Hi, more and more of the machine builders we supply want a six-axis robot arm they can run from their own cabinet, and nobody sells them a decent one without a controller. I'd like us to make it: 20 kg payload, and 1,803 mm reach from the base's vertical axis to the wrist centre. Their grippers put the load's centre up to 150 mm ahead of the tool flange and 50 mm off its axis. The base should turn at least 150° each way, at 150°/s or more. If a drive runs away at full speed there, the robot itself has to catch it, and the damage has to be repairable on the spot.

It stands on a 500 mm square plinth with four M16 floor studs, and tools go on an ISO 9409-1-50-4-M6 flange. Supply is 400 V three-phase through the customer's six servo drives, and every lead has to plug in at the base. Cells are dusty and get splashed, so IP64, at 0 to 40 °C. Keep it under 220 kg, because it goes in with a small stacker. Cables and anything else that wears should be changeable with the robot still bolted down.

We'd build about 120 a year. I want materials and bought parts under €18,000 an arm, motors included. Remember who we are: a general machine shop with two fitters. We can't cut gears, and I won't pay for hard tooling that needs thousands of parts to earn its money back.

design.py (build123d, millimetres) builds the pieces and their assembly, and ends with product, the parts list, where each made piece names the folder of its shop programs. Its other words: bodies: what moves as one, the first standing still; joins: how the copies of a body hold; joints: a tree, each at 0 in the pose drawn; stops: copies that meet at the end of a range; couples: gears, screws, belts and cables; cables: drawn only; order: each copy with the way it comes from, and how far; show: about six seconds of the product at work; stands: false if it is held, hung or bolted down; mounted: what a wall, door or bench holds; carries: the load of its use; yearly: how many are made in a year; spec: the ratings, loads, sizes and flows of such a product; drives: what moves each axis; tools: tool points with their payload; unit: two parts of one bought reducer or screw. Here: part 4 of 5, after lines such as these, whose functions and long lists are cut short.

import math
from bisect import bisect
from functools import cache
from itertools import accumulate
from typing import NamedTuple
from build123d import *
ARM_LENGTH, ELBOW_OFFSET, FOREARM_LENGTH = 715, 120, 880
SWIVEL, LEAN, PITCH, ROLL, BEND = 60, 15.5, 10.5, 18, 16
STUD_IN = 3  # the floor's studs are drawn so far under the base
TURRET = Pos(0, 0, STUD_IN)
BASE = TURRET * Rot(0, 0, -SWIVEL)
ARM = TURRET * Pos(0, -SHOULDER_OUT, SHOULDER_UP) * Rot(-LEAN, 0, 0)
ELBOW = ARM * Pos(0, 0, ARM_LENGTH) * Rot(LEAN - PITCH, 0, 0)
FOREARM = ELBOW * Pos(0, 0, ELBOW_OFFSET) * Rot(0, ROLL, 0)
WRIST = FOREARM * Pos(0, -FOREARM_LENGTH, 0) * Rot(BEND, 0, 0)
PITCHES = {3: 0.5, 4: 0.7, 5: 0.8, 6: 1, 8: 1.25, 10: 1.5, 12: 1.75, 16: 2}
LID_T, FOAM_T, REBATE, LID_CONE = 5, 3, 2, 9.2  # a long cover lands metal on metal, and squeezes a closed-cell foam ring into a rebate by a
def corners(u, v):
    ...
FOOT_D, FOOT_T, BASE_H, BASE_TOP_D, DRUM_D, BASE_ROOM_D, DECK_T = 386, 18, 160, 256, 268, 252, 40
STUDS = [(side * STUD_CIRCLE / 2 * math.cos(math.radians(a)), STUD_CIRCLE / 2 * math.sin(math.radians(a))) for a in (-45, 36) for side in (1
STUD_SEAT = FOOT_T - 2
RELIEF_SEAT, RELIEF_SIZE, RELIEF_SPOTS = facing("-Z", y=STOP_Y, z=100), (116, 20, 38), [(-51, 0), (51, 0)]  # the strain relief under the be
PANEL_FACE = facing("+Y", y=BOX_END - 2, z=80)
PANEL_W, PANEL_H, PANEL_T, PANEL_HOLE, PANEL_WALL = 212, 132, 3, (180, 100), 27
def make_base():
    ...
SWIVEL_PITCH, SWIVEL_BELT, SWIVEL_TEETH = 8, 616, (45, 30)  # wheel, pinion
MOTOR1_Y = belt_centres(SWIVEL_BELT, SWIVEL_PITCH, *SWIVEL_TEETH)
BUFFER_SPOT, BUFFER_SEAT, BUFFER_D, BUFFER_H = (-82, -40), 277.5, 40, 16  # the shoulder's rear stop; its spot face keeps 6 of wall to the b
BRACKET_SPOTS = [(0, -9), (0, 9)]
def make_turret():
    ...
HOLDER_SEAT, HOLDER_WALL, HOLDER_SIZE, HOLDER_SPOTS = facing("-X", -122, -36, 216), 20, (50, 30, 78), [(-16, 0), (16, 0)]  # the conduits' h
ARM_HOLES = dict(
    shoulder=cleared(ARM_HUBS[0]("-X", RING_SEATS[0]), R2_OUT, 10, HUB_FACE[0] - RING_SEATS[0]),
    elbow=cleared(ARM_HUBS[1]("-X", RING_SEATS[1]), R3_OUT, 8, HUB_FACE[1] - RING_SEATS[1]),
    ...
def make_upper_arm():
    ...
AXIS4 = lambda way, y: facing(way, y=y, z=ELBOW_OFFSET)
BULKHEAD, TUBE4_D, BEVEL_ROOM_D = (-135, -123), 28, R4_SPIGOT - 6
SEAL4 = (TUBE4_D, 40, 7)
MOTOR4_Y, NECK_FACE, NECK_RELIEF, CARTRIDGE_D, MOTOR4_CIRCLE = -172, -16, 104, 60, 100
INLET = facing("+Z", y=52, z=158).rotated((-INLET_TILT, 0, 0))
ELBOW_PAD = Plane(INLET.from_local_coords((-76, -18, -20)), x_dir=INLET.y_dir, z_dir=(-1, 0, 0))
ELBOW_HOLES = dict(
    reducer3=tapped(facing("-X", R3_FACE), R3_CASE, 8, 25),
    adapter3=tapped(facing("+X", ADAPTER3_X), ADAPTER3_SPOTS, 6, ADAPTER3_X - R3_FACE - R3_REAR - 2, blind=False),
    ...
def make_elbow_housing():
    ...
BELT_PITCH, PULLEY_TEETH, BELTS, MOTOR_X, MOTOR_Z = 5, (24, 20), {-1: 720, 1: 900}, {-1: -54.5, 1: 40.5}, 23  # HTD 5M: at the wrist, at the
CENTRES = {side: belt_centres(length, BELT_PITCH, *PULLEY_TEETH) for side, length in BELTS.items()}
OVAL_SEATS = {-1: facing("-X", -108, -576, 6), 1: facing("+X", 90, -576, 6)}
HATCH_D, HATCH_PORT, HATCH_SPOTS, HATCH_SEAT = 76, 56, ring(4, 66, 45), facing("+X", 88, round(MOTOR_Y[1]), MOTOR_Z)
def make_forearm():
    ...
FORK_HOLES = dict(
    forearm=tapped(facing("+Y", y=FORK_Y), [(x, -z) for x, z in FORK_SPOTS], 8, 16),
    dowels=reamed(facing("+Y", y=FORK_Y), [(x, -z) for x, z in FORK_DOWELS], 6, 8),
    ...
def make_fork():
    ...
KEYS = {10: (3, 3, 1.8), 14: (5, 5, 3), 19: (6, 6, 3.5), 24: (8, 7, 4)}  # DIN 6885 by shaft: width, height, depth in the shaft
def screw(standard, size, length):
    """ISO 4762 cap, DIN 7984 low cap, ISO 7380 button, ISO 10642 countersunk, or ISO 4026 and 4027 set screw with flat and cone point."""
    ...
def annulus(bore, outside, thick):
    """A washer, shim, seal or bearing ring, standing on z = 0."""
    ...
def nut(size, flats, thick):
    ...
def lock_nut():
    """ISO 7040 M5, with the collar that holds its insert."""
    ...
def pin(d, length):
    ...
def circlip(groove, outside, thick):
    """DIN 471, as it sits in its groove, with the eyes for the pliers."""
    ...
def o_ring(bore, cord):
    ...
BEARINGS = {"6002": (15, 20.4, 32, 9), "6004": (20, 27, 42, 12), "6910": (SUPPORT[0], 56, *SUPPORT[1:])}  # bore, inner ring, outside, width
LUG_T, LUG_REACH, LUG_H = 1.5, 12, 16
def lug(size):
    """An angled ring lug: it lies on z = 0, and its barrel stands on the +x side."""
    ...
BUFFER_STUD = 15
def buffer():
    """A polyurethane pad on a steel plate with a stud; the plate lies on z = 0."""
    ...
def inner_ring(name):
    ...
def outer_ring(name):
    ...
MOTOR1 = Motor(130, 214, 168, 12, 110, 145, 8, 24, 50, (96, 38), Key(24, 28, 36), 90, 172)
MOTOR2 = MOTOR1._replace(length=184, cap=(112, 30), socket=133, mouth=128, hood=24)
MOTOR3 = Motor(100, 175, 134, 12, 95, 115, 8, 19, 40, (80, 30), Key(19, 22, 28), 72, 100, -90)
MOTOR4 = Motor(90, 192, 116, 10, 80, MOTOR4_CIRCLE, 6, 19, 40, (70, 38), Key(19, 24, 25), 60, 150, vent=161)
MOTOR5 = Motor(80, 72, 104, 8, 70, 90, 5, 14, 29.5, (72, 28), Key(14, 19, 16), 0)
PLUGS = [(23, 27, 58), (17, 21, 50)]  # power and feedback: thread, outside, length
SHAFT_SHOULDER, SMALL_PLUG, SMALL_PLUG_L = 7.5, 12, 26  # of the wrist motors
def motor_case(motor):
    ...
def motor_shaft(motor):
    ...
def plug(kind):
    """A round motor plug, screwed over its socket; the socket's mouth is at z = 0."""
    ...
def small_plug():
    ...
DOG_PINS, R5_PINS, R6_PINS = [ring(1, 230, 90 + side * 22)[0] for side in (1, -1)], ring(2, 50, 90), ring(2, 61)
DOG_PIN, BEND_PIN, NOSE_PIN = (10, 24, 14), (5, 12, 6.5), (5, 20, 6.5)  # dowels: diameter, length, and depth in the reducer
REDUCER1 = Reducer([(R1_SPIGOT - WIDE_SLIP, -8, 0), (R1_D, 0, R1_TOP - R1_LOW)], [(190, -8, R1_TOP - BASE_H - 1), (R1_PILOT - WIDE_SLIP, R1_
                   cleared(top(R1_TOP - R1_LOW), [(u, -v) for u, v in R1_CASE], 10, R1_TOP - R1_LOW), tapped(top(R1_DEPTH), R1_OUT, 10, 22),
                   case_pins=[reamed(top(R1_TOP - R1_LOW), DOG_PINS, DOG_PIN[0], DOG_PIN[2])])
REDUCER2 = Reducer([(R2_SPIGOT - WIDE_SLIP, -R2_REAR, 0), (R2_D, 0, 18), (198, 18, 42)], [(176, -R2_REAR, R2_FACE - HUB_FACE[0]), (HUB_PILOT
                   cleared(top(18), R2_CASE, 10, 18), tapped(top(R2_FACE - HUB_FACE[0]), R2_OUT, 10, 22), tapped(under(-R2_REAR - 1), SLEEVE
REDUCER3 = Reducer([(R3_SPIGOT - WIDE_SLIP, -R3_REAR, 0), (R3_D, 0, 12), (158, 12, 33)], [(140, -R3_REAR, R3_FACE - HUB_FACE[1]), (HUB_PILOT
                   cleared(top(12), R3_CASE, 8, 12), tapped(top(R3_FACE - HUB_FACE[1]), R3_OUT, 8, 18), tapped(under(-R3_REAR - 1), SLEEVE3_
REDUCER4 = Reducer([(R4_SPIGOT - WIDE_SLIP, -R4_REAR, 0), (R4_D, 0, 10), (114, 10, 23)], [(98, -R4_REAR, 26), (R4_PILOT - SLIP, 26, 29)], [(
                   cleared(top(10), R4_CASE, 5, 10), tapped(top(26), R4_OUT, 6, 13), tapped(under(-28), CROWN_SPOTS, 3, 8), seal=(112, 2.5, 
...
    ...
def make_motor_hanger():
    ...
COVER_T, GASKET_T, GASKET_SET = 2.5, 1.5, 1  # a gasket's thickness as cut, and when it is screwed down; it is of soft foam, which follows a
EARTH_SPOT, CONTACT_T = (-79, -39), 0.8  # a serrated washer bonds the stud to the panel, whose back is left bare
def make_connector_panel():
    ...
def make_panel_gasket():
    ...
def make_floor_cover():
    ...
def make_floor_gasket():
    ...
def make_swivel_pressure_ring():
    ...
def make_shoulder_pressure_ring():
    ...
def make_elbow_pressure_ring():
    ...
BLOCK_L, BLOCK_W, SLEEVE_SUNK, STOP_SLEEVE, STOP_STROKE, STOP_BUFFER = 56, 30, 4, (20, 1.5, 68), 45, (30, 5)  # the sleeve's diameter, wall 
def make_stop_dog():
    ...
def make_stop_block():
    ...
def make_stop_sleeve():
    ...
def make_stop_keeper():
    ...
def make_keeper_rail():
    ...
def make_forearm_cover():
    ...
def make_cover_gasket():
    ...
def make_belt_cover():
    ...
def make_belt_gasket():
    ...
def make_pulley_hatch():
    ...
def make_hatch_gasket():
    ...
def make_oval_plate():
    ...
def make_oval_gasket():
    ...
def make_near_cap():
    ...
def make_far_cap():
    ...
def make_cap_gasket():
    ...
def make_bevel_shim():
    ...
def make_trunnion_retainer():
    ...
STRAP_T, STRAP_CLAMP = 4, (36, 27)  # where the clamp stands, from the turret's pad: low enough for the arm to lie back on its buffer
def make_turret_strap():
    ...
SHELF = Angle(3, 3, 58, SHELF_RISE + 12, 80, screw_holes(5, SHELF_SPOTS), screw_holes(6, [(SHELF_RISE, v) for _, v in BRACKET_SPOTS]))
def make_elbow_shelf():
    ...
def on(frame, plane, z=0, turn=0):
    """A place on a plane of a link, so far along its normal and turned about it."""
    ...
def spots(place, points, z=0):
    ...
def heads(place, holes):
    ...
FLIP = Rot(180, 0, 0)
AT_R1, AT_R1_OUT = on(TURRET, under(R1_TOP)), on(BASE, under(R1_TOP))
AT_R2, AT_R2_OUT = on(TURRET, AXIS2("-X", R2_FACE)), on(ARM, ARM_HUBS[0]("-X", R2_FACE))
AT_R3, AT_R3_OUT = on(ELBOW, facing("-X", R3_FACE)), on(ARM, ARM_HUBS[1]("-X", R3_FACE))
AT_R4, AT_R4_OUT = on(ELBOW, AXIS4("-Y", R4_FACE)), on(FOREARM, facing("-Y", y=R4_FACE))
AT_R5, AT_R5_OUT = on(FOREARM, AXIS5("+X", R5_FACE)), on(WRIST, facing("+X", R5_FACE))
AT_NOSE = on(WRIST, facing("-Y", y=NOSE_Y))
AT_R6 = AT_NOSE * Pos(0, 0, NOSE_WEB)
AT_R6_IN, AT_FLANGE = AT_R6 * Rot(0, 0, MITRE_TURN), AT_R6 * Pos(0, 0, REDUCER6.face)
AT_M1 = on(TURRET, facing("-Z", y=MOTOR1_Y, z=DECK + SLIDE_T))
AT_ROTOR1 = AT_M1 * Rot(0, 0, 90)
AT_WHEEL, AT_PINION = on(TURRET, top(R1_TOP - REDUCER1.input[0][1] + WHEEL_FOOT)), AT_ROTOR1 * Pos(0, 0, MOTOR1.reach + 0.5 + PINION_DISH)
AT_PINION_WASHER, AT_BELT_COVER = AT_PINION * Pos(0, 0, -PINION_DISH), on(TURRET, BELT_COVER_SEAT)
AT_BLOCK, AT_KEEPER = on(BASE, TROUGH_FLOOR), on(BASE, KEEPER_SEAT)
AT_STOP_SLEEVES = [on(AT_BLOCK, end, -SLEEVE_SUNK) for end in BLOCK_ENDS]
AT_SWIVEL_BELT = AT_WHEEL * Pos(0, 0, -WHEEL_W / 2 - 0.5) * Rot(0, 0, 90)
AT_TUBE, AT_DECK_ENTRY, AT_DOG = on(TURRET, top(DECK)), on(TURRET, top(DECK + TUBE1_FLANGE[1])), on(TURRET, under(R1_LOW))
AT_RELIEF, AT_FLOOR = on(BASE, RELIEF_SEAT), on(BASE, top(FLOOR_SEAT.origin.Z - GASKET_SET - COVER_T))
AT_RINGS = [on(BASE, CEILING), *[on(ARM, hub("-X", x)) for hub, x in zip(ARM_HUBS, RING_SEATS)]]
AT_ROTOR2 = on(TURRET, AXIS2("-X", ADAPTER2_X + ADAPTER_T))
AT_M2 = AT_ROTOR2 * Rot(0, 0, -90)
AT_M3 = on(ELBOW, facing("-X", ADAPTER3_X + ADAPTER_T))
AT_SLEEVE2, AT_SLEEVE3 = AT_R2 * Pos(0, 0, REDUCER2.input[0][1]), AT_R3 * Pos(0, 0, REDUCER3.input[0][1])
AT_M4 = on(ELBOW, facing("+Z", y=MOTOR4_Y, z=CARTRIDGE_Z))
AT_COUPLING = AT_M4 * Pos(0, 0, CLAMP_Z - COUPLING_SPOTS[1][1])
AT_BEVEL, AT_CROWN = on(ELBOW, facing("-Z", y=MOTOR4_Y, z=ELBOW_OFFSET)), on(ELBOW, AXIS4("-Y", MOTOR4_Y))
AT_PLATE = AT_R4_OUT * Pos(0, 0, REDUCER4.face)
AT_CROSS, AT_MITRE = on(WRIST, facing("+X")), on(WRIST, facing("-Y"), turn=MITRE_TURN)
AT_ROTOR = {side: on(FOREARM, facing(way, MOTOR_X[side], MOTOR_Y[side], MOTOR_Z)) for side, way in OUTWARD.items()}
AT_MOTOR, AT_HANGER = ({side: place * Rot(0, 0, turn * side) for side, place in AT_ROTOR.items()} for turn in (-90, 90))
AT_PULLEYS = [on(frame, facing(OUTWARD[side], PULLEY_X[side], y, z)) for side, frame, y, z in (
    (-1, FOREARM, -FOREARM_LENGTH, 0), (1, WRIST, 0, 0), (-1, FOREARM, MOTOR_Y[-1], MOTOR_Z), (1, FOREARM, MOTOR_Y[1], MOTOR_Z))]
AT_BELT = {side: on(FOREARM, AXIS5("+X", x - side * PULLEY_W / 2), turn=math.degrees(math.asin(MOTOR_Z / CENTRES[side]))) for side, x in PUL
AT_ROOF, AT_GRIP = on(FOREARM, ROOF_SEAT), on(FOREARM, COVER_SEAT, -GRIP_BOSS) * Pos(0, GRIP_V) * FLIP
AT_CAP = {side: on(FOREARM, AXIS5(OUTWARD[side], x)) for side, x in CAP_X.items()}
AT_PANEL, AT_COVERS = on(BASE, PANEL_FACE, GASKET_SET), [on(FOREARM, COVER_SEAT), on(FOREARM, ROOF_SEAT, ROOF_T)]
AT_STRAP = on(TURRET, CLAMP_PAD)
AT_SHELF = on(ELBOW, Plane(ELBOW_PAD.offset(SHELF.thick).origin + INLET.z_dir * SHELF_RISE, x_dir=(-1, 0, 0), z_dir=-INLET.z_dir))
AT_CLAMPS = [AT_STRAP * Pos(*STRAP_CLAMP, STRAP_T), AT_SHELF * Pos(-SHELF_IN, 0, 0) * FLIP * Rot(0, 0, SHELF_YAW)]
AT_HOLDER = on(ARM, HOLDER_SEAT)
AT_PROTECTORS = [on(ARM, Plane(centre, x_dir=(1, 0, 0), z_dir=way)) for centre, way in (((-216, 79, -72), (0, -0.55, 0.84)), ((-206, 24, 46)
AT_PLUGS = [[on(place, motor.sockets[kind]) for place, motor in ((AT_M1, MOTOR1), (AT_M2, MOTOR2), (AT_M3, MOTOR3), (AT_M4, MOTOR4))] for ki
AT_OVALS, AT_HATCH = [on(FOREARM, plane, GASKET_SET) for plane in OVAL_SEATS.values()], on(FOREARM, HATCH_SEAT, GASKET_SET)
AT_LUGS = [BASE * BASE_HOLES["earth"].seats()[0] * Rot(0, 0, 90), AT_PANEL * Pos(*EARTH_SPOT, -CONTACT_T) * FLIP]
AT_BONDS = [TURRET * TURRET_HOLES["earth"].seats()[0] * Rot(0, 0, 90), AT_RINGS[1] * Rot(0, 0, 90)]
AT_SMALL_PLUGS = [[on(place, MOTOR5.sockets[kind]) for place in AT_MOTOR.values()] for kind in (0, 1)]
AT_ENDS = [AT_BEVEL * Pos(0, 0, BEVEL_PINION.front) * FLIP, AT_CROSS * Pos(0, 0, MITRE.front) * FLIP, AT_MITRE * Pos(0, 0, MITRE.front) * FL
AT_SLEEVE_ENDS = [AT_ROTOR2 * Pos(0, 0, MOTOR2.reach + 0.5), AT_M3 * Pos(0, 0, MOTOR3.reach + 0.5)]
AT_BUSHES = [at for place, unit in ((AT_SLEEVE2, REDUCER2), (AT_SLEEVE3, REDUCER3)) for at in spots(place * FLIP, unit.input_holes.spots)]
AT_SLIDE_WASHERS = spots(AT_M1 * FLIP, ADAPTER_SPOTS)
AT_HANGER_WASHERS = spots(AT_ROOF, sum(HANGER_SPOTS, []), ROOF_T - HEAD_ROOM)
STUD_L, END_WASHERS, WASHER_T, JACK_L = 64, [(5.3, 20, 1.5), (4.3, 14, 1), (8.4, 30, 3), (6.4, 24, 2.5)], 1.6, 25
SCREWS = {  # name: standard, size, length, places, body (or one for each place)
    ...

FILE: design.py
    "Earth screw": ("ISO4762", 8, 12, [AT_LUGS[0] * Pos(0, 0, LUG_T)], "base"),
    "Earth bond screw": ("ISO4762", 5, 10, [place * Pos(0, 0, LUG_T) for place in AT_BONDS], ["turret", "upper arm"]),
    "Strap screw": ("ISO4762", 6, 12, spots(AT_STRAP, BRACKET_SPOTS, STRAP_T), "turret"),
    "Shelf screw": ("ISO4762", 6, 12, spots(on(ELBOW, ELBOW_PAD), ELBOW_HOLES["bracket"].spots, SHELF.thick), "elbow housing"),
    "Clamp screw": ("ISO4762", 5, 40, [head for place in AT_CLAMPS for head in heads(place, CLAMP_HOLES)], ["turret"] * 2 + ["elbow housing"] * 2),
    "Holder screw": ("ISO4762", 5, 20, heads(ARM, ARM_HOLES["holder"]), "upper arm"),
    "Entry screw": ("ISO4762", 5, 16, heads(on(ELBOW, INLET), ENTRY_HOLES), "elbow housing"),
}
FITTED_KEYS = {  # name: the key, and the place and body of each shaft that has it
    "Large motor key": (MOTOR1.key, [(AT_ROTOR1, "swivel rotor"), (AT_ROTOR2, "shoulder rotor")]),
    "Elbow motor key": (MOTOR3.key, [(AT_M3, "elbow rotor")]),
    "Roll motor key": (MOTOR4.key, [(AT_M4, "roll rotor")]),
    "Coupling key": (PINION_KEYS[0], [(AT_M4, "roll rotor")]),
    "Pinion key": (PINION_KEYS[1], [(AT_M4, "roll rotor")]),
    "Wrist motor key": (MOTOR5.key, [(AT_ROTOR[-1], "bend rotor"), (AT_ROTOR[1], "flange rotor")]),
    "Bend input key": (REDUCER5.key, [(AT_R5, "bend input")]),
    "Cross pulley key": (CROSS_KEYS[1], [(AT_CROSS, "cross shaft")]),
    "Cross gear key": (CROSS_KEYS[0], [(AT_CROSS, "cross shaft")]),
    "Flange input key": (REDUCER6.key, [(AT_R6_IN, "flange input")]),
}


def copies(piece, places):
    return [place * piece for place in places]


def screws(name):
    standard, size, length, places, _ = SCREWS[name]
    return copies(screw(standard, size, length), places)


def keys(name):
    key, shafts = FITTED_KEYS[name]
    return copies(key.solid(), [on(place, key.floor) for place, _ in shafts])


def spigot_ring(place, bore, cord, z):
    return place * Pos(0, 0, z) * o_ring(bore, cord)


def lip_seal(shaft, outside, width):
    return annulus(shaft - 0.2, outside + 0.3, width)


if __name__ == "__main__":
    wrist_case, wrist_shaft, mitre = motor_case(MOTOR5), motor_shaft(MOTOR5), bevel_gear(MITRE)
    cartridge_bearings = [AT_M4 * Pos(0, 0, CARTRIDGE_SEAT + k * BEARINGS["6004"][3]) for k in (0, 1)]
    cross_bearings = [AT_CROSS * Pos(0, 0, CROSS_SEAT + k * BEARINGS["6002"][3]) for k in (0, 1)]
    assembly = Compound(children=[
        BASE * make_base(),  # Base-1
        AT_TUBE * make_swivel_guard_tube(),  # Swivel guard tube-1
        AT_DECK_ENTRY * deck_entry(),  # Deck entry-1
        AT_RELIEF * cable_block(RELIEF_SIZE, RELIEF_HOLES, zip(RELIEF_WAYS, CABLE_DS)),  # Strain relief-1
        AT_FLOOR * make_floor_cover(),  # Floor cover-1
        AT_FLOOR * Pos(0, 0, COVER_T + GASKET_SET - GASKET_T) * make_floor_gasket(),  # Floor gasket-1
        AT_BLOCK * make_stop_block(),  # Stop block-1
        *copies(make_stop_sleeve(), AT_STOP_SLEEVES),  # Stop sleeve
        *copies(annulus(17, 30, 3), [place * Pos(0, 0, STOP_SLEEVE[2]) for place in AT_STOP_SLEEVES]),  # Stop washer
        *copies(pin(*STOP_BUFFER), [place * Pos(0, 0, STOP_SLEEVE[2] + 3) for place in AT_STOP_SLEEVES]),  # Stop buffer
        AT_KEEPER * make_stop_keeper(),  # Stop keeper-1
        AT_KEEPER * make_keeper_rail(),  # Keeper rail-1
        AT_DOG * make_stop_dog(),  # Stop dog-1
        *copies(pin(*DOG_PIN[:2]), spots(AT_DOG, DOG_PINS, -DOG_PIN[2])),  # Dog dowel
        AT_RINGS[0] * make_swivel_pressure_ring(),  # Swivel pressure ring-1
        *copies(pin(16, STUD_L), spots(BASE, STUDS, -STUD_IN)),  # Floor stud
        *copies(annulus(17, 30, 3), spots(BASE, STUDS, STUD_SEAT)),  # Floor washer
        *copies(nut(16, 24, 14.8), spots(BASE, STUDS, STUD_SEAT + 3)),  # Floor nut
        on(BASE, PANEL_FACE) * make_panel_gasket(),  # Panel gasket-1
        AT_PANEL * make_connector_panel(),  # Connector panel-1
        *copies(panel_socket(0), spots(AT_PANEL, SOCKETS[0][1])),  # Power socket
        *copies(panel_socket(1), spots(AT_PANEL, SOCKETS[1][1])),  # Feedback socket
        *copies(nut(SOCKETS[0][0][0], SOCKETS[0][0][2], 4), spots(AT_PANEL, SOCKETS[0][1], PANEL_T)),  # Power socket nut
        *copies(nut(SOCKETS[1][0][0], SOCKETS[1][0][2], 4), spots(AT_PANEL, SOCKETS[1][1], PANEL_T)),  # Feedback socket nut
        *copies(lug(8), AT_LUGS),  # Earth lug
        *copies(lug(5), AT_BONDS),  # Bonding lug
        AT_PANEL * Pos(*EARTH_SPOT, -CONTACT_T) * annulus(8.4, 15, CONTACT_T),  # Contact washer-1
        *copies(nut(8, 13, 6.8), [AT_PANEL * Pos(*EARTH_SPOT, PANEL_T + z) for z in (0, 6.8 + WASHER_T)]),  # Earth nut
        AT_PANEL * Pos(*EARTH_SPOT, PANEL_T + 6.8) * annulus(8.4, 16, WASHER_T),  # Earth washer-1
        AT_R1 * reducer_case(REDUCER1),  # Swivel reducer case-1
        AT_R1_OUT * reducer_output(REDUCER1),  # Swivel reducer output-1
        AT_R1 * reducer_input(REDUCER1),  # Swivel reducer input-1
        spigot_ring(AT_R1, *REDUCER1.seal),  # Swivel O-ring-1
        AT_WHEEL * make_swivel_wheel(),  # Swivel wheel-1
        TURRET * make_turret(),  # Turret-1
        AT_SWIVEL_BELT * belt(SWIVEL_BELTING, SWIVEL_TEETH, MOTOR1_Y),  # Swivel belt-1
        AT_BELT_COVER * Pos(0, 0, -REBATE) * make_belt_gasket(),  # Belt gasket-1
        AT_BELT_COVER * make_belt_cover(),  # Belt cover-1
        TURRET * Pos(*BUFFER_SPOT, BUFFER_SEAT) * buffer(),  # Shoulder buffer-1
        AT_PINION * make_swivel_pinion(),  # Swivel pinion-1
        *copies(annulus(*END_WASHERS[2]), [AT_PINION_WASHER, AT_SLEEVE_ENDS[0]]),  # Large end washer
        AT_M1 * make_swivel_motor_slide(),  # Swivel motor slide-1
        *copies(annulus(8.4, 16, WASHER_T), AT_SLIDE_WASHERS),  # Slide washer
        AT_ROTOR2 * make_large_adapter(),  # Large adapter-1
        AT_M1 * motor_case(MOTOR1),  # Swivel motor-1
        AT_ROTOR1 * motor_shaft(MOTOR1),  # Swivel motor shaft-1
        AT_STRAP * make_turret_strap(),  # Turret strap-1
        AT_R2 * reducer_case(REDUCER2),  # Shoulder reducer case-1
        AT_R2_OUT * reducer_output(REDUCER2),  # Shoulder reducer output-1
        AT_R2 * reducer_input(REDUCER2),  # Shoulder reducer input-1
        spigot_ring(AT_R2, *REDUCER2.seal),  # Shoulder O-ring-1
        AT_SLEEVE2 * make_shoulder_sleeve(),  # Shoulder sleeve-1
        *copies(bush(), AT_BUSHES),  # Coupling bush
        AT_M2 * motor_case(MOTOR2),  # Shoulder motor-1
        AT_ROTOR2 * motor_shaft(MOTOR2),  # Shoulder motor shaft-1
        ARM * make_upper_arm(),  # Upper arm-1
        AT_RINGS[1] * make_shoulder_pressure_ring(),  # Shoulder pressure ring-1
        AT_RINGS[2] * make_elbow_pressure_ring(),  # Elbow pressure ring-1
        *copies(protector(), AT_PROTECTORS),  # Conduit protector
        AT_HOLDER * cable_block(HOLDER_SIZE, HOLDER_HOLES, HOLDER_WAYS),  # Conduit holder-1
        AT_R3 * reducer_case(REDUCER3),  # Elbow reducer case-1
        AT_R3_OUT * reducer_output(REDUCER3),  # Elbow reducer output-1
        AT_R3 * reducer_input(REDUCER3),  # Elbow reducer input-1
        spigot_ring(AT_R3, *REDUCER3.seal),  # Elbow O-ring-1
        ELBOW * make_elbow_housing(),  # Elbow housing-1
        AT_SLEEVE3 * make_elbow_sleeve(),  # Elbow sleeve-1
        AT_SLEEVE_ENDS[1] * annulus(*END_WASHERS[3]),  # Elbow end washer-1
        AT_M3 * make_elbow_adapter(),  # Elbow adapter-1
        AT_M3 * motor_case(MOTOR3),  # Elbow motor-1
        AT_M3 * motor_shaft(MOTOR3),  # Elbow motor shaft-1
        AT_SHELF * make_elbow_shelf(),  # Elbow shelf-1
        *copies(conduit_clamp(), AT_CLAMPS),  # Conduit clamp
        *copies(lock_nut(), [at for place, thick in zip(AT_CLAMPS, (STRAP_T, SHELF.thick)) for at in spots(place * FLIP, CLAMP_SPOTS[::-1], thick)]),  # Clamp nut
        on(ELBOW, INLET) * elbow_entry(),  # Cable entry-1
        AT_M4 * motor_case(MOTOR4),  # Roll motor-1
        AT_M4 * motor_shaft(MOTOR4),  # Roll motor shaft-1
        *copies(plug(0), AT_PLUGS[0]),  # Power plug
        *copies(plug(1), AT_PLUGS[1]),  # Feedback plug
        AT_M4 * make_bevel_cartridge(),  # Bevel cartridge-1
        spigot_ring(AT_M4, *CARTRIDGE_SEAL),  # Cartridge O-ring-1
        AT_M4 * Pos(0, 0, CARTRIDGE_FLANGE) * make_bevel_shim(),  # Bevel shim-1
        AT_M4 * Pos(0, 0, CARTRIDGE_TOP) * make_cartridge_retainer(),  # Cartridge retainer-1
        AT_M4 * Pos(0, 0, CARTRIDGE_TOP + CARRIER_T - PINION_SEAL[2]) * lip_seal(*PINION_SEAL),  # Pinion lip seal-1
        *copies(inner_ring("6004"), cartridge_bearings),  # Pinion bearing inner ring
        *copies(outer_ring("6004"), cartridge_bearings),  # Pinion bearing outer ring
        AT_M4 * Pos(0, 0, BEARING_TOP) * ring_shim("6004"),  # Pinion bearing shim-1
        AT_M4 * Pos(0, 0, CARTRIDGE_SEAT - CIRCLIP[2]) * circlip(*CIRCLIP),  # Pinion circlip-1
        AT_COUPLING * bellows_coupling(),  # Coupling-1
        AT_M4 * make_pinion_shaft(),  # Pinion shaft-1
        AT_BEVEL * Pos(0, 0, BEVEL_PINION.back) * annulus(14, 20, 0.2),  # Pinion shim-1
        AT_BEVEL * bevel_gear(BEVEL_PINION),  # Bevel pinion-1
        AT_ENDS[0] * annulus(*END_WASHERS[0]),  # Pinion washer-1
        AT_CROWN * bevel_gear(CROWN_GEAR),  # Crown gear-1
        on(ELBOW, AXIS4("+Y", BULKHEAD[0])) * lip_seal(*SEAL4),  # Roll lip seal-1
        AT_R4 * reducer_case(REDUCER4),  # Roll reducer case-1
        AT_R4_OUT * reducer_output(REDUCER4),  # Roll reducer output-1
        AT_R4 * reducer_input(REDUCER4),  # Roll reducer input-1
        spigot_ring(AT_R4, *REDUCER4.seal),  # Roll O-ring-1
        AT_PLATE * make_roll_plate(),  # Roll plate-1
        AT_PLATE * Pos(0, 0, PLATE_T + PLATE_BOSS) * make_roll_guard_tube(),  # Roll guard tube-1
        FOREARM * make_forearm(),  # Forearm-1
        *copies(make_cover_gasket(), [place * Pos(0, 0, -REBATE) for place in AT_COVERS]),  # Cover gasket
        *copies(make_forearm_cover(), AT_COVERS),  # Forearm cover
        AT_GRIP * cable_block(GRIP_SIZE, GRIP_HOLES, GRIP_WAYS),  # Cable grip-1
        *copies(make_oval_gasket(), [on(FOREARM, plane) for plane in OVAL_SEATS.values()]),  # Oval gasket
        *copies(make_oval_plate(), AT_OVALS),  # Oval plate
        on(FOREARM, HATCH_SEAT) * make_hatch_gasket(),  # Hatch gasket-1
        AT_HATCH * make_pulley_hatch(),  # Pulley hatch-1
        FOREARM * make_fork(),  # Fork-1
        *copies(pin(6, 16), spots(on(FOREARM, FORK_HOLES["dowels"].face), FORK_HOLES["dowels"].spots, -8)),  # Dowel
        *copies(make_cap_gasket(), AT_CAP.values()),  # Cap gasket
        AT_CAP[-1] * Pos(0, 0, GASKET_SET + COVER_T) * FLIP * make_near_cap(),  # Near cap-1
        AT_CAP[1] * Pos(0, 0, GASKET_SET) * make_far_cap(),  # Far cap-1
        AT_ROOF * make_motor_plate(),  # Motor plate-1
        *copies(make_motor_hanger(), AT_HANGER.values()),  # Motor hanger
        *copies(annulus(6.4, 12, WASHER_T), AT_HANGER_WASHERS),  # Hanger washer
        *copies(wrist_case, AT_MOTOR.values()),  # Wrist motor
        *copies(wrist_shaft, AT_ROTOR.values()),  # Wrist motor shaft
        *copies(small_plug(), AT_SMALL_PLUGS[0]),  # Wrist power plug
        *copies(small_plug(), AT_SMALL_PLUGS[1]),  # Wrist feedback plug
        *copies(make_drive_pulley(), AT_PULLEYS[:2]),  # Drive pulley
        *copies(make_motor_pulley(), AT_PULLEYS[2:]),  # Motor pulley
        *copies(make_pulley_disc(), AT_PULLEYS[:2]),  # Pulley disc
        *copies(make_motor_disc(), AT_PULLEYS[2:]),  # Motor disc
        AT_BELT[-1] * belt(WRIST_BELTING, PULLEY_TEETH, CENTRES[-1]),  # Bend belt-1
        AT_BELT[1] * belt(WRIST_BELTING, PULLEY_TEETH, CENTRES[1]),  # Flange belt-1
        AT_R5 * reducer_case(REDUCER5),  # Bend reducer case-1
        AT_R5_OUT * reducer_output(REDUCER5),  # Bend reducer output-1
        AT_R5 * reducer_input(REDUCER5),  # Bend reducer input-1
        WRIST * make_wrist_body(),  # Wrist body-1
        *copies(pin(*BEND_PIN[:2]), spots(AT_R5_OUT, R5_PINS, REDUCER5.face - BEND_PIN[2])),  # Bend dowel
        AT_CROSS * make_trunnion(),  # Trunnion-1
        AT_CROSS * Pos(0, 0, CROSS_SEAL_SEAT - CROSS_SEAL[2]) * lip_seal(*CROSS_SEAL),  # Cross lip seal-1
        AT_CROSS * Pos(0, 0, SUPPORT_SEAT) * inner_ring("6910"),  # Support bearing inner ring-1
        AT_CROSS * Pos(0, 0, SUPPORT_SEAT) * outer_ring("6910"),  # Support bearing outer ring-1
        AT_CROSS * Pos(0, 0, TRUNNION_END) * make_trunnion_retainer(),  # Trunnion retainer-1
        *copies(inner_ring("6002"), cross_bearings),  # Cross bearing inner ring
        *copies(outer_ring("6002"), cross_bearings),  # Cross bearing outer ring
        AT_CROSS * Pos(0, 0, TRUNNION_FLOOR) * ring_shim("6002"),  # Cross bearing shim-1
        AT_CROSS * make_cross_shaft(),  # Cross shaft-1
        *copies(mitre, [AT_CROSS, AT_MITRE]),  # Mitre gear
        *copies(annulus(10, 16, 0.2), [place * Pos(0, 0, MITRE.back) for place in (AT_CROSS, AT_MITRE)]),  # Mitre shim
        *copies(annulus(*END_WASHERS[1]), AT_ENDS[1:]),  # Mitre washer
        AT_NOSE * make_wrist_nose(),  # Wrist nose-1
        *copies(pin(*NOSE_PIN[:2]), spots(AT_R6, R6_PINS, NOSE_PIN[2] - NOSE_PIN[1])),  # Nose dowel
        AT_R6 * reducer_case(REDUCER6),  # Flange reducer case-1
        AT_R6 * reducer_output(REDUCER6),  # Flange reducer output-1
        AT_R6_IN * reducer_input(REDUCER6),  # Flange reducer input-1
        AT_FLANGE * make_tool_flange(),  # Tool flange-1
        *keys("Large motor key"),  # Large motor key
        *keys("Elbow motor key"),  # Elbow motor key
        *keys("Roll motor key"),  # Roll motor key
        *keys("Coupling key"),  # Coupling key
        *keys("Pinion key"),  # Pinion key
        *keys("Wrist motor key"),  # Wrist motor key
        *keys("Bend input key"),  # Bend input key
        *keys("Cross pulley key"),  # Cross pulley key
        *keys("Cross gear key"),  # Cross gear key
        *keys("Flange input key"),  # Flange input key
        *screws("Swivel case screw"),  # Swivel case screw
        *screws("Stop dog screw"),  # Stop dog screw
        *screws("Keeper screw"),  # Keeper screw
        *screws("Keeper rail screw"),  # Keeper rail screw
        *screws("Swivel output screw"),  # Swivel output screw
        *screws("Wheel screw"),  # Wheel screw
        *screws("Large end screw"),  # Large end screw
        *screws("Swivel motor screw"),  # Swivel motor screw
        *screws("Slide screw"),  # Slide screw
        *screws("Pull screw"),  # Pull screw
        *screws("Belt cover screw"),  # Belt cover screw
        *screws("Deck entry screw"),  # Deck entry screw
        *screws("Strain relief screw"),  # Strain relief screw
        *screws("Floor cover screw"),  # Floor cover screw
        *screws("Grease plug"),  # Grease plug
        *screws("Wrist oil plug"),  # Wrist oil plug
        *screws("Shoulder case screw"),  # Shoulder case screw
        *screws("Bush screw"),  # Bush screw
        *screws("Shoulder adapter screw"),  # Shoulder adapter screw
        *screws("Shoulder motor screw"),  # Shoulder motor screw
        *screws("Shoulder output screw"),  # Shoulder output screw
        *screws("Elbow output screw"),  # Elbow output screw
        *screws("Elbow case screw"),  # Elbow case screw
        *screws("Elbow end screw"),  # Elbow end screw
        *screws("Elbow adapter screw"),  # Elbow adapter screw
        *screws("Elbow motor screw"),  # Elbow motor screw
        *screws("Roll case screw"),  # Roll case screw
        *screws("Crown screw"),  # Crown screw
        *screws("Roll plate screw"),  # Roll plate screw
        *screws("Coupling screw"),  # Coupling screw
        *screws("Coupling plug"),  # Coupling plug
        *screws("Cartridge retainer screw"),  # Cartridge retainer screw
        *screws("Pinion end screw"),  # Pinion end screw
        *screws("Roll motor screw"),  # Roll motor screw
        *screws("Neck screw"),  # Neck screw
        *screws("Fork screw"),  # Fork screw
        *screws("Bend case screw"),  # Bend case screw
        *screws("Bend output screw"),  # Bend output screw
        *screws("Trunnion screw"),  # Trunnion screw
        *screws("Trunnion retainer screw"),  # Trunnion retainer screw
        *screws("Mitre end screw"),  # Mitre end screw
        *screws("Flange case screw"),  # Flange case screw
        *screws("Nose screw"),  # Nose screw
        *screws("Flange screw"),  # Flange screw
        *screws("Motor plate screw"),  # Motor plate screw
        *screws("Hanger screw"),  # Hanger screw
        *screws("Jack screw"),  # Jack screw
        *screws("Cable grip screw"),  # Cable grip screw
        *screws("Wrist motor screw"),  # Wrist motor screw
        *screws("Pulley screw"),  # Pulley screw
        *screws("Motor disc screw"),  # Motor disc screw
        *screws("Cap screw"),  # Cap screw
        *screws("Cover screw"),  # Cover screw
        *screws("Hatch screw"),  # Hatch screw

        *screws("Oval plate screw"),  # Oval plate screw
        *screws("Panel screw"),  # Panel screw
        *screws("Earth stud"),  # Earth stud
        *screws("Earth screw"),  # Earth screw
        *screws("Earth bond screw"),  # Earth bond screw
        *screws("Strap screw"),  # Strap screw
        *screws("Shelf screw"),  # Shelf screw
        *screws("Clamp screw"),  # Clamp screw
        *screws("Holder screw"),  # Holder screw
        *screws("Entry screw"),  # Entry screw
    ])


# ================================================================ the product
def point(place, *at):
    return [round(v, 2) for v in (place * Pos(*at)).position] if at else point(place, 0, 0, 0)


def way(place, *direction):
    """A direction of a place, its z if none is given."""
    return [round(v, 5) for v in ((place * Pos(*(direction or (0, 0, 1)))).position - place.position).normalized()]


def back(place):
    return way(place, 0, 0, -1)


def named(*names):
    """Copies by name: "Pin" is Pin-1, ("Pin", 3) the first three."""
    listed = [name if isinstance(name, tuple) else (name, 1) for name in names]
    return [copy for name, count in listed for copy in ([name] if name.rpartition("-")[2].isdigit() else [f"{name}-{k + 1}" for k in range(count)])]


def unit(name):
    return [f"{name} reducer {part}-1" for part in ("case", "output", "input")]


def put(names, direction, travel):
    return {"put": named(*names) if isinstance(names, list) else [names if names[0] == "@" else named(names)[0]], "from": direction, "travel": travel}


def first(*names):
    return {"put": named(*names)}


def laid(name, how):
    return {"put": named(name), "in_place": how}


def driven(name, which=slice(None), clear=2):
    """The step in which screws are driven home."""
    _, _, length, places, _ = SCREWS[name]
    return put(named((name, len(places)))[which], way(places[which][0]), length + clear)


def pocketed(name, asides):
    """Screws that are laid into a pocket from the side, and then driven."""
    _, _, length, places, _ = SCREWS[name]
    drawn = [[round(v * (length + 0.5), 2) for v in way(place)] for place in places]
    return [{"put": [f"{name}-{k + 1}"], "path": [drawn[k], [round(45 * v, 2) for v in aside]]} for k, aside in enumerate(asides)]


def keyed(name, k=0):
    return put(f"{name}-{k + 1}", way(FITTED_KEYS[name][1][k][0], 1, 0, 0), 10)


def group(name, *parts):
    return {"group": name, "steps": list(parts)}


def hinge(name, parent, child, place, limits=None, posed=0):
    return {"name": name, "type": "hinge", "on": parent, "moves": child, "at": point(place), "axis": way(place), **({"range": [v - posed for v in limits]} if limits else {})}


def male(d, pitch, start, end):
    return {"male": True, "d": d, "pitch": pitch, "from": [*start], "to": [*end]}


def female(d, pitch, start, end):
    return {**male(d, pitch, start, end), "male": False}


def motor_pieces(name, motor, label, grams):
    threads = [male(thread if motor.socket else SMALL_PLUG, 1, mouth.origin, mouth.offset(-9).origin) for mouth, (thread, _, _) in zip(motor.sockets, PLUGS)]
    threads += [] if motor.socket else motor.holes.threads()
    label = f"AC servo motor {label} with shaft seal, 24 V holding brake, temperature sensor and multi-turn absolute encoder"
    return {name: {"bought": label, "finish": "#2b2f35 paint", "material": "aluminium", "grams": round(0.8 * grams), "threads": threads},
            f"{name} shaft": {"bought": label, "finish": "steel", "material": "steel", "grams": round(0.2 * grams), "threads": motor.end.threads()}}


def reducer_pieces(name, reducer, label, *grams):
    parts = zip(("case", "output", "input"), (reducer.case_holes, reducer.output_holes, reducer.input_holes), grams)
    return {f"{name} reducer {part}": {"bought": label, "finish": "steel" if part == "case" else "blackened steel", "material": "steel", "grams": mass, "threads": holes.threads() if holes.kind == "tap" else []}
            for part, holes, mass in parts}


def made(material, finish, *names, **words):
    return {name: {"folder": name.lower().replace(" ", "_"), "material": material, "finish": finish, **words} for name in names}


def bought(label, material, finish, grams, **words):
    return {"bought": label, "material": material, "finish": finish, "grams": grams, **words}


def screw_piece(name, standard, size, length):
    finish = "stainless steel" if standard in ("ISO7380", "ISO10642") and "Keeper" not in name or "Earth" in name else "blackened steel"
    if standard in ("DIN7984", "ISO4027"):
        label = f"{'low head cap screw' if standard == 'DIN7984' else 'cone point set screw'} {standard} M{size}x{length}"
        return bought(label, "steel", finish, round(size ** 2 * length / 160), threads=[male(size, PITCHES[size], (0, 0, 0), (0, 0, -length))])
    return {"bought": f"{standard} M{size}x{length}", "finish": finish}


PAINT = "#b9bdc3 paint"
PIECES = {
    # The castings are ordered in temper T6: the foundry solution treats them at 540 C, quenches them, and ages them at 155 C, before they are milled
    **made("aluminium A356", PAINT, "Base", "Turret", "Upper arm", "Elbow housing", "Forearm", "Fork"),
    **made("aluminium 5052-H32", PAINT, "Connector panel", "Floor cover", "Forearm cover", "Oval plate", "Near cap", "Far cap", "Belt cover", "Pulley hatch"),
    **made("aluminium 6061-T6", "#22252b anodised aluminium", "Swivel motor slide", "Large adapter", "Elbow adapter", "Bevel cartridge", "Wrist body", "Wrist nose"),
    **made("aluminium 6061-T6", "aluminium", "Drive pulley", "Motor pulley", "Pulley disc", "Motor disc", "Motor hanger", "Cartridge retainer"),
    **made("aluminium 6061-T6", PAINT, "Motor plate"),
    **made("acetal (POM)", "black plastic", "Swivel guard tube"),
    **made("steel C45", "blackened steel", "Swivel wheel", "Swivel pinion", "Swivel pressure ring", "Shoulder pressure ring", "Elbow pressure ring"),
    **made("steel C45", PAINT, "Stop keeper"),
    **made("steel C45", "steel", "Shoulder sleeve", "Elbow sleeve", "Roll plate", "Trunnion"),
    **made("alloy steel 42CrMo4", "steel", "Roll guard tube", "Pinion shaft", "Cross shaft"),
    **made("alloy steel 42CrMo4", "blackened steel", "Tool flange", "Stop dog", "Stop block"),
    **made("mild steel S235", "zinc steel", "Trunnion retainer", "Stop sleeve"),
    **made("stainless steel 304", "stainless steel", "Turret strap", "Elbow shelf", "Bevel shim"),
    **made("foam", "black rubber", "Panel gasket", "Floor gasket", "Cap gasket", "Oval gasket", "Hatch gasket", "Cover gasket", "Belt gasket"),  # closed-cell EPDM
    **made("steel C45", PAINT, "Keeper rail"),
    **motor_pieces("Swivel motor", MOTOR1, "400 V 2.5 kW 8 Nm, to 4500 rpm, flange 130,", 12500),
    **motor_pieces("Shoulder motor", MOTOR2, "400 V 4 kW 13.5 Nm, to 3500 rpm, flange 130,", 13500),
    **motor_pieces("Elbow motor", MOTOR3, "400 V 2 kW 6.4 Nm, to 5000 rpm, flange 100,", 7000),
    **motor_pieces("Roll motor", MOTOR4, "400 V 1 kW 3.3 Nm, to 6000 rpm, flange 90,", 5200),
    **motor_pieces("Wrist motor", MOTOR5, "400 V 400 W 1.27 Nm, to 6000 rpm, flat, flange 80,", 1900),
    **reducer_pieces("Swivel", REDUCER1, "hollow cycloidal reducer 89:1, 822 Nm, sealed, with main bearings for a tilt of 2850 Nm (5700 in a stop), 65 bore", 9000, 10500, 1500),
    **reducer_pieces("Shoulder", REDUCER2, "cycloidal reducer 119:1, 1283 Nm, sealed, with main bearings", 6500, 14500, 1300),
    **reducer_pieces("Elbow", REDUCER3, "cycloidal reducer 119:1, 600 Nm, sealed, with main bearings", 3200, 7000, 800),
    **reducer_pieces("Roll", REDUCER4, "hollow cycloidal reducer 59:1, 225 Nm, sealed, with main bearings, 30 bore", 1400, 2200, 400),
    **reducer_pieces("Bend", REDUCER5, "strain wave reducer size 25, 80:1, 70 Nm, sealed, with crossed roller bearing and input shaft", 550, 750, 200),
    **reducer_pieces("Flange", REDUCER6, "cycloidal reducer size 70, 41:1, 50 Nm, sealed, with input shaft and main bearings for a tilt of 142 Nm", 450, 550, 80),
    "Crown gear": bought("stock spiral bevel gear, module 2, 30 teeth, bored and drilled to order, hardened, teeth ground", "steel", "blackened steel", 130),
    "Bevel pinion": bought("stock spiral bevel gear, module 2, 20 teeth, hardened, teeth ground", "steel", "blackened steel", 95),
    "Mitre gear": bought("stock spiral mitre gear, one of each hand, module 1.5, 24 teeth, hardened, teeth ground", "steel", "blackened steel", 55),
    **{f"{name} belt": bought(f"toothed belt HTD {BELTS[side]}-5M-{WRIST_BELTING.width}", "rubber CR", "black rubber", BELTS[side] // 28) for name, side in (("Bend", -1), ("Flange", 1))},
    "Swivel belt": bought(f"toothed belt HTD {SWIVEL_BELT}-8M-{SWIVEL_BELTING.width}, aramid cord", "rubber CR", "black rubber", 42),
    **{f"{name} bearing {part} ring": bought(f"ball bearing {size}-2RS, {BEARINGS[size][0]} x {BEARINGS[size][2]} x {BEARINGS[size][3]}", "steel", "steel", share * grams)
       for name, size, grams in (("Pinion", "6004", 23), ("Cross", "6002", 10), ("Support", "6910", 45)) for part, share in (("inner", 1), ("outer", 2))},
    **{f"{name} O-ring": {"bought": "ORING {}x{}".format(*seal)}
       for name, seal in (("Swivel", REDUCER1.seal), ("Shoulder", REDUCER2.seal), ("Elbow", REDUCER3.seal), ("Roll", REDUCER4.seal), ("Cartridge", CARTRIDGE_SEAL))},
    **{f"{name} lip seal": bought("radial shaft seal DIN 3760 {} x {} x {} NBR".format(*sizes), "rubber NBR", "black rubber", grams) for name, sizes, grams in (("Roll", SEAL4, 8), ("Pinion", PINION_SEAL, 9), ("Cross", CROSS_SEAL, 5))},
    "Pinion shim": bought("shim ring DIN 988 14 x 20 x 0.2", "steel", "steel", 0.3),
    "Mitre shim": bought("shim ring DIN 988 10 x 16 x 0.2", "steel", "steel", 0.2),
    **{f"{name} bearing shim": bought(f"shim ring DIN 988 {SHIM_BORES[size]} x {BEARINGS[size][2]} x {RING_SHIM}", "steel", "steel", grams) for name, size, grams in (("Pinion", "6004", 1.6), ("Cross", "6002", 1))},
    **{f"{name} washer": bought("wide washer {} x {} x {}".format(*sizes), "steel", "zinc steel", grams) for name, sizes, grams in zip(("Pinion", "Mitre", "Large end", "Elbow end"), END_WASHERS, (3, 1, 15, 8))},
    "Slide washer": {"bought": "ISO7089 M8"}, "Hanger washer": {"bought": "ISO7089 M6"},
    "Contact washer": bought("serrated lock washer DIN 6798 A 8.4", "stainless steel", "stainless steel", 0.7),
    "Coupling bush": bought(f"coupling bush 5 x {BUSH_D} x {BUSH_L}, NBR 80 Shore A bonded on a steel sleeve", "rubber NBR", "black rubber", 3),
    "Coupling": bought(f"metal bellows coupling {COUPLING_D} x {COUPLING_L}, 12 Nm, to 10000 rpm, slit clamp hubs, bores {MOTOR4.shaft} with keyways", "aluminium", "aluminium", 110, threads=COUPLING_HOLES[1].threads()),
    "Pinion circlip": bought("circlip DIN 471 20 x 1.2", "spring steel", "blackened steel", 1.3),
    "Dog dowel": bought("hardened dowel pin ISO 8734 {} m6 x {}".format(*DOG_PIN), "steel", "steel", 15),
    "Bend dowel": {"bought": "ISO2338 {}x{}".format(*BEND_PIN)}, "Nose dowel": {"bought": "ISO2338 {}x{}".format(*NOSE_PIN)}, "Stop washer": {"bought": "ISO7089 M16"},
    "Stop buffer": bought("polyurethane buffer disc {} x {}, 90 Shore A".format(*STOP_BUFFER), "polyurethane rubber", "black rubber", 4),
    "Shoulder buffer": bought(f"polyurethane stop buffer {BUFFER_D} x {BUFFER_H} with M10 stud", "polyurethane rubber", "black rubber", 55, threads=[male(10, PITCHES[10], (0, 0, 0), (0, 0, -BUFFER_STUD))]),
    "Floor stud": bought("anchor stud M16", "steel", "zinc steel", 100, threads=[male(16, 2, (0, 0, 0), (0, 0, STUD_L))]),
    "Floor washer": {"bought": "ISO7089 M16"}, "Floor nut": {"bought": "ISO4032 M16"}, "Earth nut": {"bought": "ISO4032 M8"}, "Earth washer": {"bought": "ISO7089 M8"},
    "Clamp nut": {"bought": "ISO7040 M5"}, "Dowel": {"bought": "ISO2338 6x16"},
    "Earth lug": bought("angled ring lug M8, 16 mm2", "copper", "nickel", 8), "Bonding lug": bought("angled ring lug M5, 10 mm2", "copper", "nickel", 6),
    **{f"{name} socket": bought(f"keyed panel socket M{PLUGS[kind][0]} {rating}, rear-mounted, on a ready-made lead, IP67", "brass", "nickel", 55, threads=[male(SOCKETS[kind][0][0], 1.5, (0, 0, 0), (0, 0, SOCKET_THREAD))]) for kind, (name, rating) in enumerate((("Power", "630 V 30 A"), ("Feedback", "12-pole")))},
    **{f"{name} socket nut": bought(f"lock nut M{SOCKETS[kind][0][0]}x1.5", "brass", "nickel", 6 - 2.5 * kind, threads=[female(SOCKETS[kind][0][0], 1.5, (0, 0, 0), (0, 0, 4))]) for kind, name in enumerate(("Power", "Feedback"))},
    **{f"{name} plug": bought(f"keyed motor plug M{PLUGS[kind][0]} {rating}", "brass", "nickel", 110 - 50 * kind, threads=[female(PLUGS[kind][0], 1, (0, 0, 0), (0, 0, -8))]) for kind, (name, rating) in enumerate((("Power", "630 V 30 A"), ("Feedback", "12-pole")))},
    **{f"Wrist {name} plug": bought(f"keyed motor plug M{SMALL_PLUG} {rating}", "brass", "nickel", 18, threads=[female(SMALL_PLUG, 1, (0, 0, 0), (0, 0, -8))]) for name, rating in (("power", "630 V 8 A"), ("feedback", "12-pole"))},
    "Conduit clamp": bought("twin clamp for corrugated conduit NW 23", "PA6", "black plastic", 45),
    "Conduit holder": bought("stacked twin clamp for corrugated conduit NW 23, with M5 inserts", "PA6", "black plastic", 70, threads=HOLDER_HOLES.threads()),
    "Conduit protector": bought("twin wear ring for corrugated conduit NW 23", "PA6", "black plastic", 70),
    "Cable entry": bought("split cable entry plate, four ways, IP65", "PA6", "black plastic", 35),
    "Deck entry": bought("split cable entry plate, 13 ways, IP65", "PA6", "black plastic", 65),
    "Strain relief": bought("stacked strain relief block, 13 ways", "PA6", "black plastic", 80),
    "Cable grip": bought("split strain relief block, four ways", "PA6", "black plastic", 18, threads=GRIP_HOLES.threads()),
    **{name: bought("parallel key DIN 6885 A {} x {} x {}".format(*KEYS[key.shaft][:2], key.length), "steel", "steel", round(KEYS[key.shaft][0] ** 2 * key.length / 140, 1)) for name, (key, _) in FITTED_KEYS.items()},
    **{name: screw_piece(name, *sizes[:3]) for name, sizes in SCREWS.items()},
}

BODIES = {
    "base": named("Base", "Swivel reducer output"),
    "turret": named("Turret", "Swivel reducer case", "Swivel O-ring", "Swivel guard tube", "Deck entry", "Swivel belt", "Swivel motor slide", ("Slide washer", 4), "Swivel motor",
                    "Stop dog", ("Dog dowel", 2), "Belt gasket", "Belt cover", "Shoulder buffer", "Bonding lug-1", "Large adapter", "Turret strap", "Conduit clamp-1", ("Clamp nut", 2),
                    "Shoulder reducer case", "Shoulder O-ring", "Shoulder motor", ("Power plug", 2), ("Feedback plug", 2)),
    "swivel input": named("Swivel reducer input", "Swivel wheel"),
    "swivel rotor": named("Swivel motor shaft", "Swivel pinion", "Large end washer-1"),
    "shoulder rotor": named("Shoulder motor shaft", "Shoulder sleeve", "Large end washer-2", ("Coupling bush", 6), "Shoulder reducer input"),
    "upper arm": named("Upper arm", "Shoulder reducer output", "Elbow reducer output", "Shoulder pressure ring", "Elbow pressure ring", "Bonding lug-2", ("Conduit protector", 2), "Conduit holder"),
    "elbow housing": named("Elbow housing", "Elbow reducer case", "Elbow O-ring", "Elbow adapter", "Elbow motor", "Elbow shelf", "Conduit clamp-2", "Clamp nut-3", "Clamp nut-4", "Cable entry", "Roll motor",
                           "Power plug-3", "Power plug-4", "Feedback plug-3", "Feedback plug-4", "Bevel cartridge", "Cartridge O-ring", "Bevel shim", "Cartridge retainer", ("Pinion bearing outer ring", 2),
                           "Pinion bearing shim", "Pinion lip seal", "Roll lip seal", "Roll reducer case", "Roll O-ring"),
    "elbow rotor": named("Elbow motor shaft", "Elbow sleeve", "Elbow end washer", *[f"Coupling bush-{k}" for k in range(7, 13)], "Elbow reducer input"),
    "roll rotor": named("Roll motor shaft", "Coupling", "Pinion shaft", ("Pinion bearing inner ring", 2), "Pinion circlip", "Pinion shim", "Bevel pinion", "Pinion washer"),
    "roll input": named("Roll reducer input", "Crown gear"),
    "forearm": named("Forearm", "Roll reducer output", "Roll plate", "Roll guard tube", ("Cover gasket", 2), ("Forearm cover", 2), ("Oval gasket", 2), ("Oval plate", 2), "Fork", ("Dowel", 2), ("Cap gasket", 2), "Near cap", "Far cap",
                     "Hatch gasket", "Pulley hatch", "Motor plate", ("Motor hanger", 2), ("Hanger washer", 8), "Cable grip", ("Wrist motor", 2), ("Wrist power plug", 2), ("Wrist feedback plug", 2),
                     "Bend belt", "Flange belt", "Bend reducer case", "Support bearing outer ring"),
    "bend rotor": named("Wrist motor shaft-1", "Motor pulley-1", "Motor disc-1"),
    "bend input": named("Bend reducer input", "Drive pulley-1", "Pulley disc-1"),
    "flange rotor": named("Wrist motor shaft-2", "Motor pulley-2", "Motor disc-2"),
    "wrist": named("Wrist body", "Bend reducer output", "Trunnion", "Cross lip seal", "Support bearing inner ring", "Trunnion retainer", ("Cross bearing outer ring", 2), "Wrist nose", "Flange reducer case",
                   "Cross bearing shim", ("Bend dowel", 2), ("Nose dowel", 2)),
    "cross shaft": named("Cross shaft", ("Cross bearing inner ring", 2), "Mitre gear-1", "Mitre shim-1", "Mitre washer-1", "Drive pulley-2", "Pulley disc-2"),
    "flange input": named("Flange reducer input", "Mitre gear-2", "Mitre shim-2", "Mitre washer-2"),
    "flange": named("Tool flange", "Flange reducer output"),
}
for name, (*_, places, owner) in SCREWS.items():
    for k in range(len(places)):
        BODIES[owner if isinstance(owner, str) else owner[k]].append(f"{name}-{k + 1}")
for name, (_, shafts) in FITTED_KEYS.items():
    for k, (_, owner) in enumerate(shafts):
        BODIES[owner].append(f"{name}-{k + 1}")

# ---------------------------------------------------------------- the harness
FRAMES = {"base": BASE, "turret": TURRET, "upper arm": ARM, "elbow housing": ELBOW, "forearm": FOREARM}


def via(body, at, direction, place=None):
    place = FRAMES[body] if place is None else place
    return [body, point(place, *at), way(place, *direction)]


def abreast(stations, u, v):
    """A way so far off the middle of a bundle. stations: body, frame, place, heading, and the direction of u."""
    through = []
    for body, frame, at, heading, across in stations:
        heading = Vector(heading).normalized()
        normal = heading.cross(Vector(across)).normalized()
        through.append(via(body, tuple(Vector(at) + normal.cross(heading) * u + normal * v), tuple(heading), frame))
    return through


# The power bundle and the feedback bundle run close by the swivel motor and dive beside it, clear of the arm when that lies back
TURRET_WAYS = [[((-50, 44, 342), (-0.6, 0.8, 0.1), (0, 0, -1)), ((-88, 134, 331), (-0.25, 1, -0.35), (0, 0, -1)), ((-106, 188, 268), (-0.4, 0, -1), (0, -1, 0))],
               [((-58, 30, 332), (-0.7, 0.7, 0), (0, 0, -1)), ((-92, 104, 311), (-0.2, 1, -0.35), (0, 0, -1)), ((-110, 152, 274), (-0.65, 0, -0.75), (0, -1, 0))]]

BASE_LOOP = [((62, -10, 37), (0.3, -1, 0.1), (1, 0, -0.1)), ((18, -92, 48), (-1, -0.2, -0.2), (0, -1, -0.1)), ((-45, -26, 57), (0.4, 0.8, 0.5), (1, 0, -0.1))]
ARM_WAY = [((-167, 10, 310), (0, 1, 0.75), (1, 0, -0.1)), ((-165, 58, 376), (0, 0.1, 1), (1, 0.1, 0)),
           ((-175, 0, 449), (0, -1, 0.1), (1, 0, 0)), ((-171, -62, 508), (0.05, -0.15, 1), (1, 0.05, 0)), ((-196, -14, 596), (-0.6, 0.75, 0.4), (0.9, 0.45, 0.2)),
           ((-247, 21, 658), (-0.3, 0.1, 0.95), (0.65, 0.7, 0.2)), ((-265, 22, 793), (0.3, 0.1, 0.95), (0.05, 1, 0))]


def conduit(kind, u=0, v=0):
    """The way of the power conduit or of the feedback conduit, or of a cable so far off its middle."""
    reach, shelf = CLAMP_W / 2 + 4, AT_CLAMPS[1] * Pos(0, 0, CLAMP_H / 2)
    strap = AT_CLAMPS[0] * Pos(0, 0, CLAMP_H / 2)
    stations = [  # u points from one conduit to the other
        ("turret", strap, (reach, 0, 0), (-1, 0, 0), (0, -1, 0)), ("turret", strap, (-reach, 0, 0), (-1, 0, 0), (0, -1, 0)),
        ("turret", TURRET, (-185, -43, 243), (-0.6, -0.8, -0.15), (0.35, -0.15, 0.95)),
        *[("upper arm", protector, (0, 0, z), (0, 0, 1), (0, 1, 0)) for protector in AT_PROTECTORS for z in (-19, 19)],
        # The holder in the arm keeps the shoulder's loop at its length, clear of the base
        *[("upper arm", AT_HOLDER, (0, y, HOLDER_MIDDLE), (0, -1, 0), (0, 0, -1)) for y in (reach, -reach)],
        # Above it the conduits lie in waves. These store 200 of slack, which the elbow draws out as it folds back; no bend is under R 65, which the conduit bears in motion.
        *[("upper arm", ARM, *station) for station in ARM_WAY],
        ("elbow housing", ELBOW, (-186, 18, 183), (0.9, 0.1, 0.4), (-0.1, 0.95, -0.3)),
        ("elbow housing", shelf, (reach, 0, 0), (-1, 0, 0), (0, -1, 0)), ("elbow housing", shelf, (-reach, 0, 0), (-1, 0, 0), (0, -1, 0))]
    return abreast(stations, CONDUIT_SPOTS[kind][1] + u, v)


def through_swivel(k):
    """The way of cable k from the base's strain relief, round an open loop that takes the swivel's twist, and up through the guard tube and the deck."""
    (x, height), (u, v), reach = RELIEF_WAYS[k], DECK_WAYS[k], RELIEF_SIZE[1] / 2 + 2
    s, t, _ = (Rot(0, 0, SWIVEL) * Pos(u, v)).position
    loop = abreast([("base", BASE, *station) for station in BASE_LOOP], s, t)
    return [*[via("base", (x, y, height), (0, 1, 0), AT_RELIEF) for y in (-reach, reach)], *loop, via("base", (s, t, 130), (0, 0, 1)),
            via("turret", (u, v, BASE_H), (0, 0, 1)), via("turret", (u, v, DECK_ENTRY_T), (0, 0, 1), AT_DECK_ENTRY)]


def earth_leads():
    """From the panel's stud to the base, on to the turret, and through the feedback conduit to the upper arm."""
    barrel = lambda body, place, sense: via(body, (LUG_REACH, 0, LUG_H), (0, 0, sense), place)
    ways = [(7, [barrel("base", AT_LUGS[1], 1), via("base", (-70, 176, 90), (0, -0.6, -0.8)), via("base", (-72, 106, 66), (0, -1, 0)), barrel("base", AT_LUGS[0], -1)]),
            (BOND_D, [barrel("base", AT_LUGS[0], 1), via("base", (-78, 110, 78), (0, 1, 0)), via("base", (-80, 157, 78), (0, 1, 0)), via("base", (-61, 175, 79), (1, 0, 0)), *through_swivel(12), via("turret", (-26, 17, 338), (-0.85, 0.55, 0)), barrel("turret", AT_BONDS[0], -1)]),
            (BOND_D, [barrel("turret", AT_BONDS[0], 1), *abreast([("turret", TURRET, *station) for station in TURRET_WAYS[1][1:]], 0, 0), *conduit(1)[:7],
                      via("upper arm", (-172, 14, 92), (1, 0, 0)), via("upper arm", (-146, 4, 30), (0.3, 0, -1)), barrel("upper arm", AT_BONDS[1], -1)])]
    return [{"d": d, "finish": "#7fae2b plastic", "through": through} for d, through in ways]


# The leads pass under the motors' sockets, and turn into their plugs; the last makes a loop, as its plug is so near the grip
WRIST_LANES = [[[((43, -520, -44), (-0.3, -1, 0.3))], [((13, -492, -49), (0.1, -1, 0)), ((31, -549, -41), (-0.1, -0.8, 0.5))]],
               [[((-28, -469, -44), (-0.7, -0.5, 0)), ((-40, -491, -39), (0, -0.9, 0.3)), ((-33, -508, -32), (0.8, -0.9, 0.3))],
                [((6, -508, -60), (-0.4, -1, -0.1)), ((-29, -545, -47), (-0.8, 0.1, 0.4)), ((-52, -515, -33), (0.1, 0.9, 0.2))]]]


def wrist_way(hand, kind):
    """From the elbow's entry through the roll's guard tube and the forearm's cable grip to a plug under a wrist motor. hand: 0 for the bend, 1 for the flange."""
    (s, t), _ = ENTRY_WAYS[2 * kind + hand]
    (x, height), _ = GRIP_WAYS[2 * kind + hand]
    u, v, reach = 4.2 - 8.4 * hand, 4.2 - 8.4 * kind, GRIP_SIZE[1] / 2 + 2
    lanes = WRIST_LANES[hand][kind]
    return [*[via("elbow housing", (s, t, z), (0, 0, -1), on(ELBOW, INLET)) for z in (ENTRY_T, -6)],
            via("elbow housing", (u, -40, ELBOW_OFFSET + v), (0, -1, 0)), *[via("forearm", (u, y, v), (0, -1, 0)) for y in (-116, -280)],
            *[via("forearm", (x, y, height), (0, -1, 0), AT_GRIP) for y in (reach, -reach)], *[via("forearm", *lane) for lane in lanes],
            via("forearm", (0, 0, SMALL_PLUG_L), (0, 0, -1), AT_SMALL_PLUGS[kind][hand])]


def lead(axis, kind):
    """The power or feedback cable of an axis (0 to 5), from its socket in the base to its motor."""
    k, side = 6 * kind + axis, 1 - 2 * kind
    through = [via("base", (*SOCKETS[kind][1][5 - axis], -SOCKET_TAIL), (0, 0, -1), AT_PANEL), *through_swivel(k)]
    if axis == 0:
        through += [via("turret", (78 + 14 * kind, 55, 366 + 12 * kind), (0.3, 1, 0))]
    elif axis == 1:
        through += [via("turret", (DECK_WAYS[k][0], -30 + 12 * kind, 450), (0, -0.3, 1)), via("turret", (24, -150 + 14 * side, 553 + 14 * kind), (0.7, -0.6, 0.1))]
    else:
        a, b = corners(4.4, 4.4)[axis - 2]
        through += [*abreast([("turret", TURRET, *station) for station in TURRET_WAYS[kind]], a, b), *conduit(kind, a, b)]
        if axis == 2:
            through += [via("elbow housing", (52 + 26 * kind, 90 + 10 * kind, 166), (0.85, -0.2, -0.5))]
        elif axis == 3:
            through += [via("elbow housing", (30, 72 + 24 * kind, 212 - 16 * kind), (1, -0.2, 0)), via("elbow housing", (76 + 8 * kind, 10 + 20 * kind, 186), (0.3, -0.85, -0.3)),
                        via("elbow housing", (88, -120 + 14 * side, 110), (0, -0.6, -0.8)), via("elbow housing", (68, MOTOR4_Y + 16 * side, -10), (-0.12, 0, -1))]
    end = wrist_way(axis - 4, kind) if axis > 3 else [via("turret" if axis < 2 else "elbow housing", (0, 0, PLUGS[kind][2] - 8), (0, 0, -1), AT_PLUGS[kind][axis])]
    return {"d": CABLE_DS[k], "finish": "black rubber", "through": [*through, *end]}
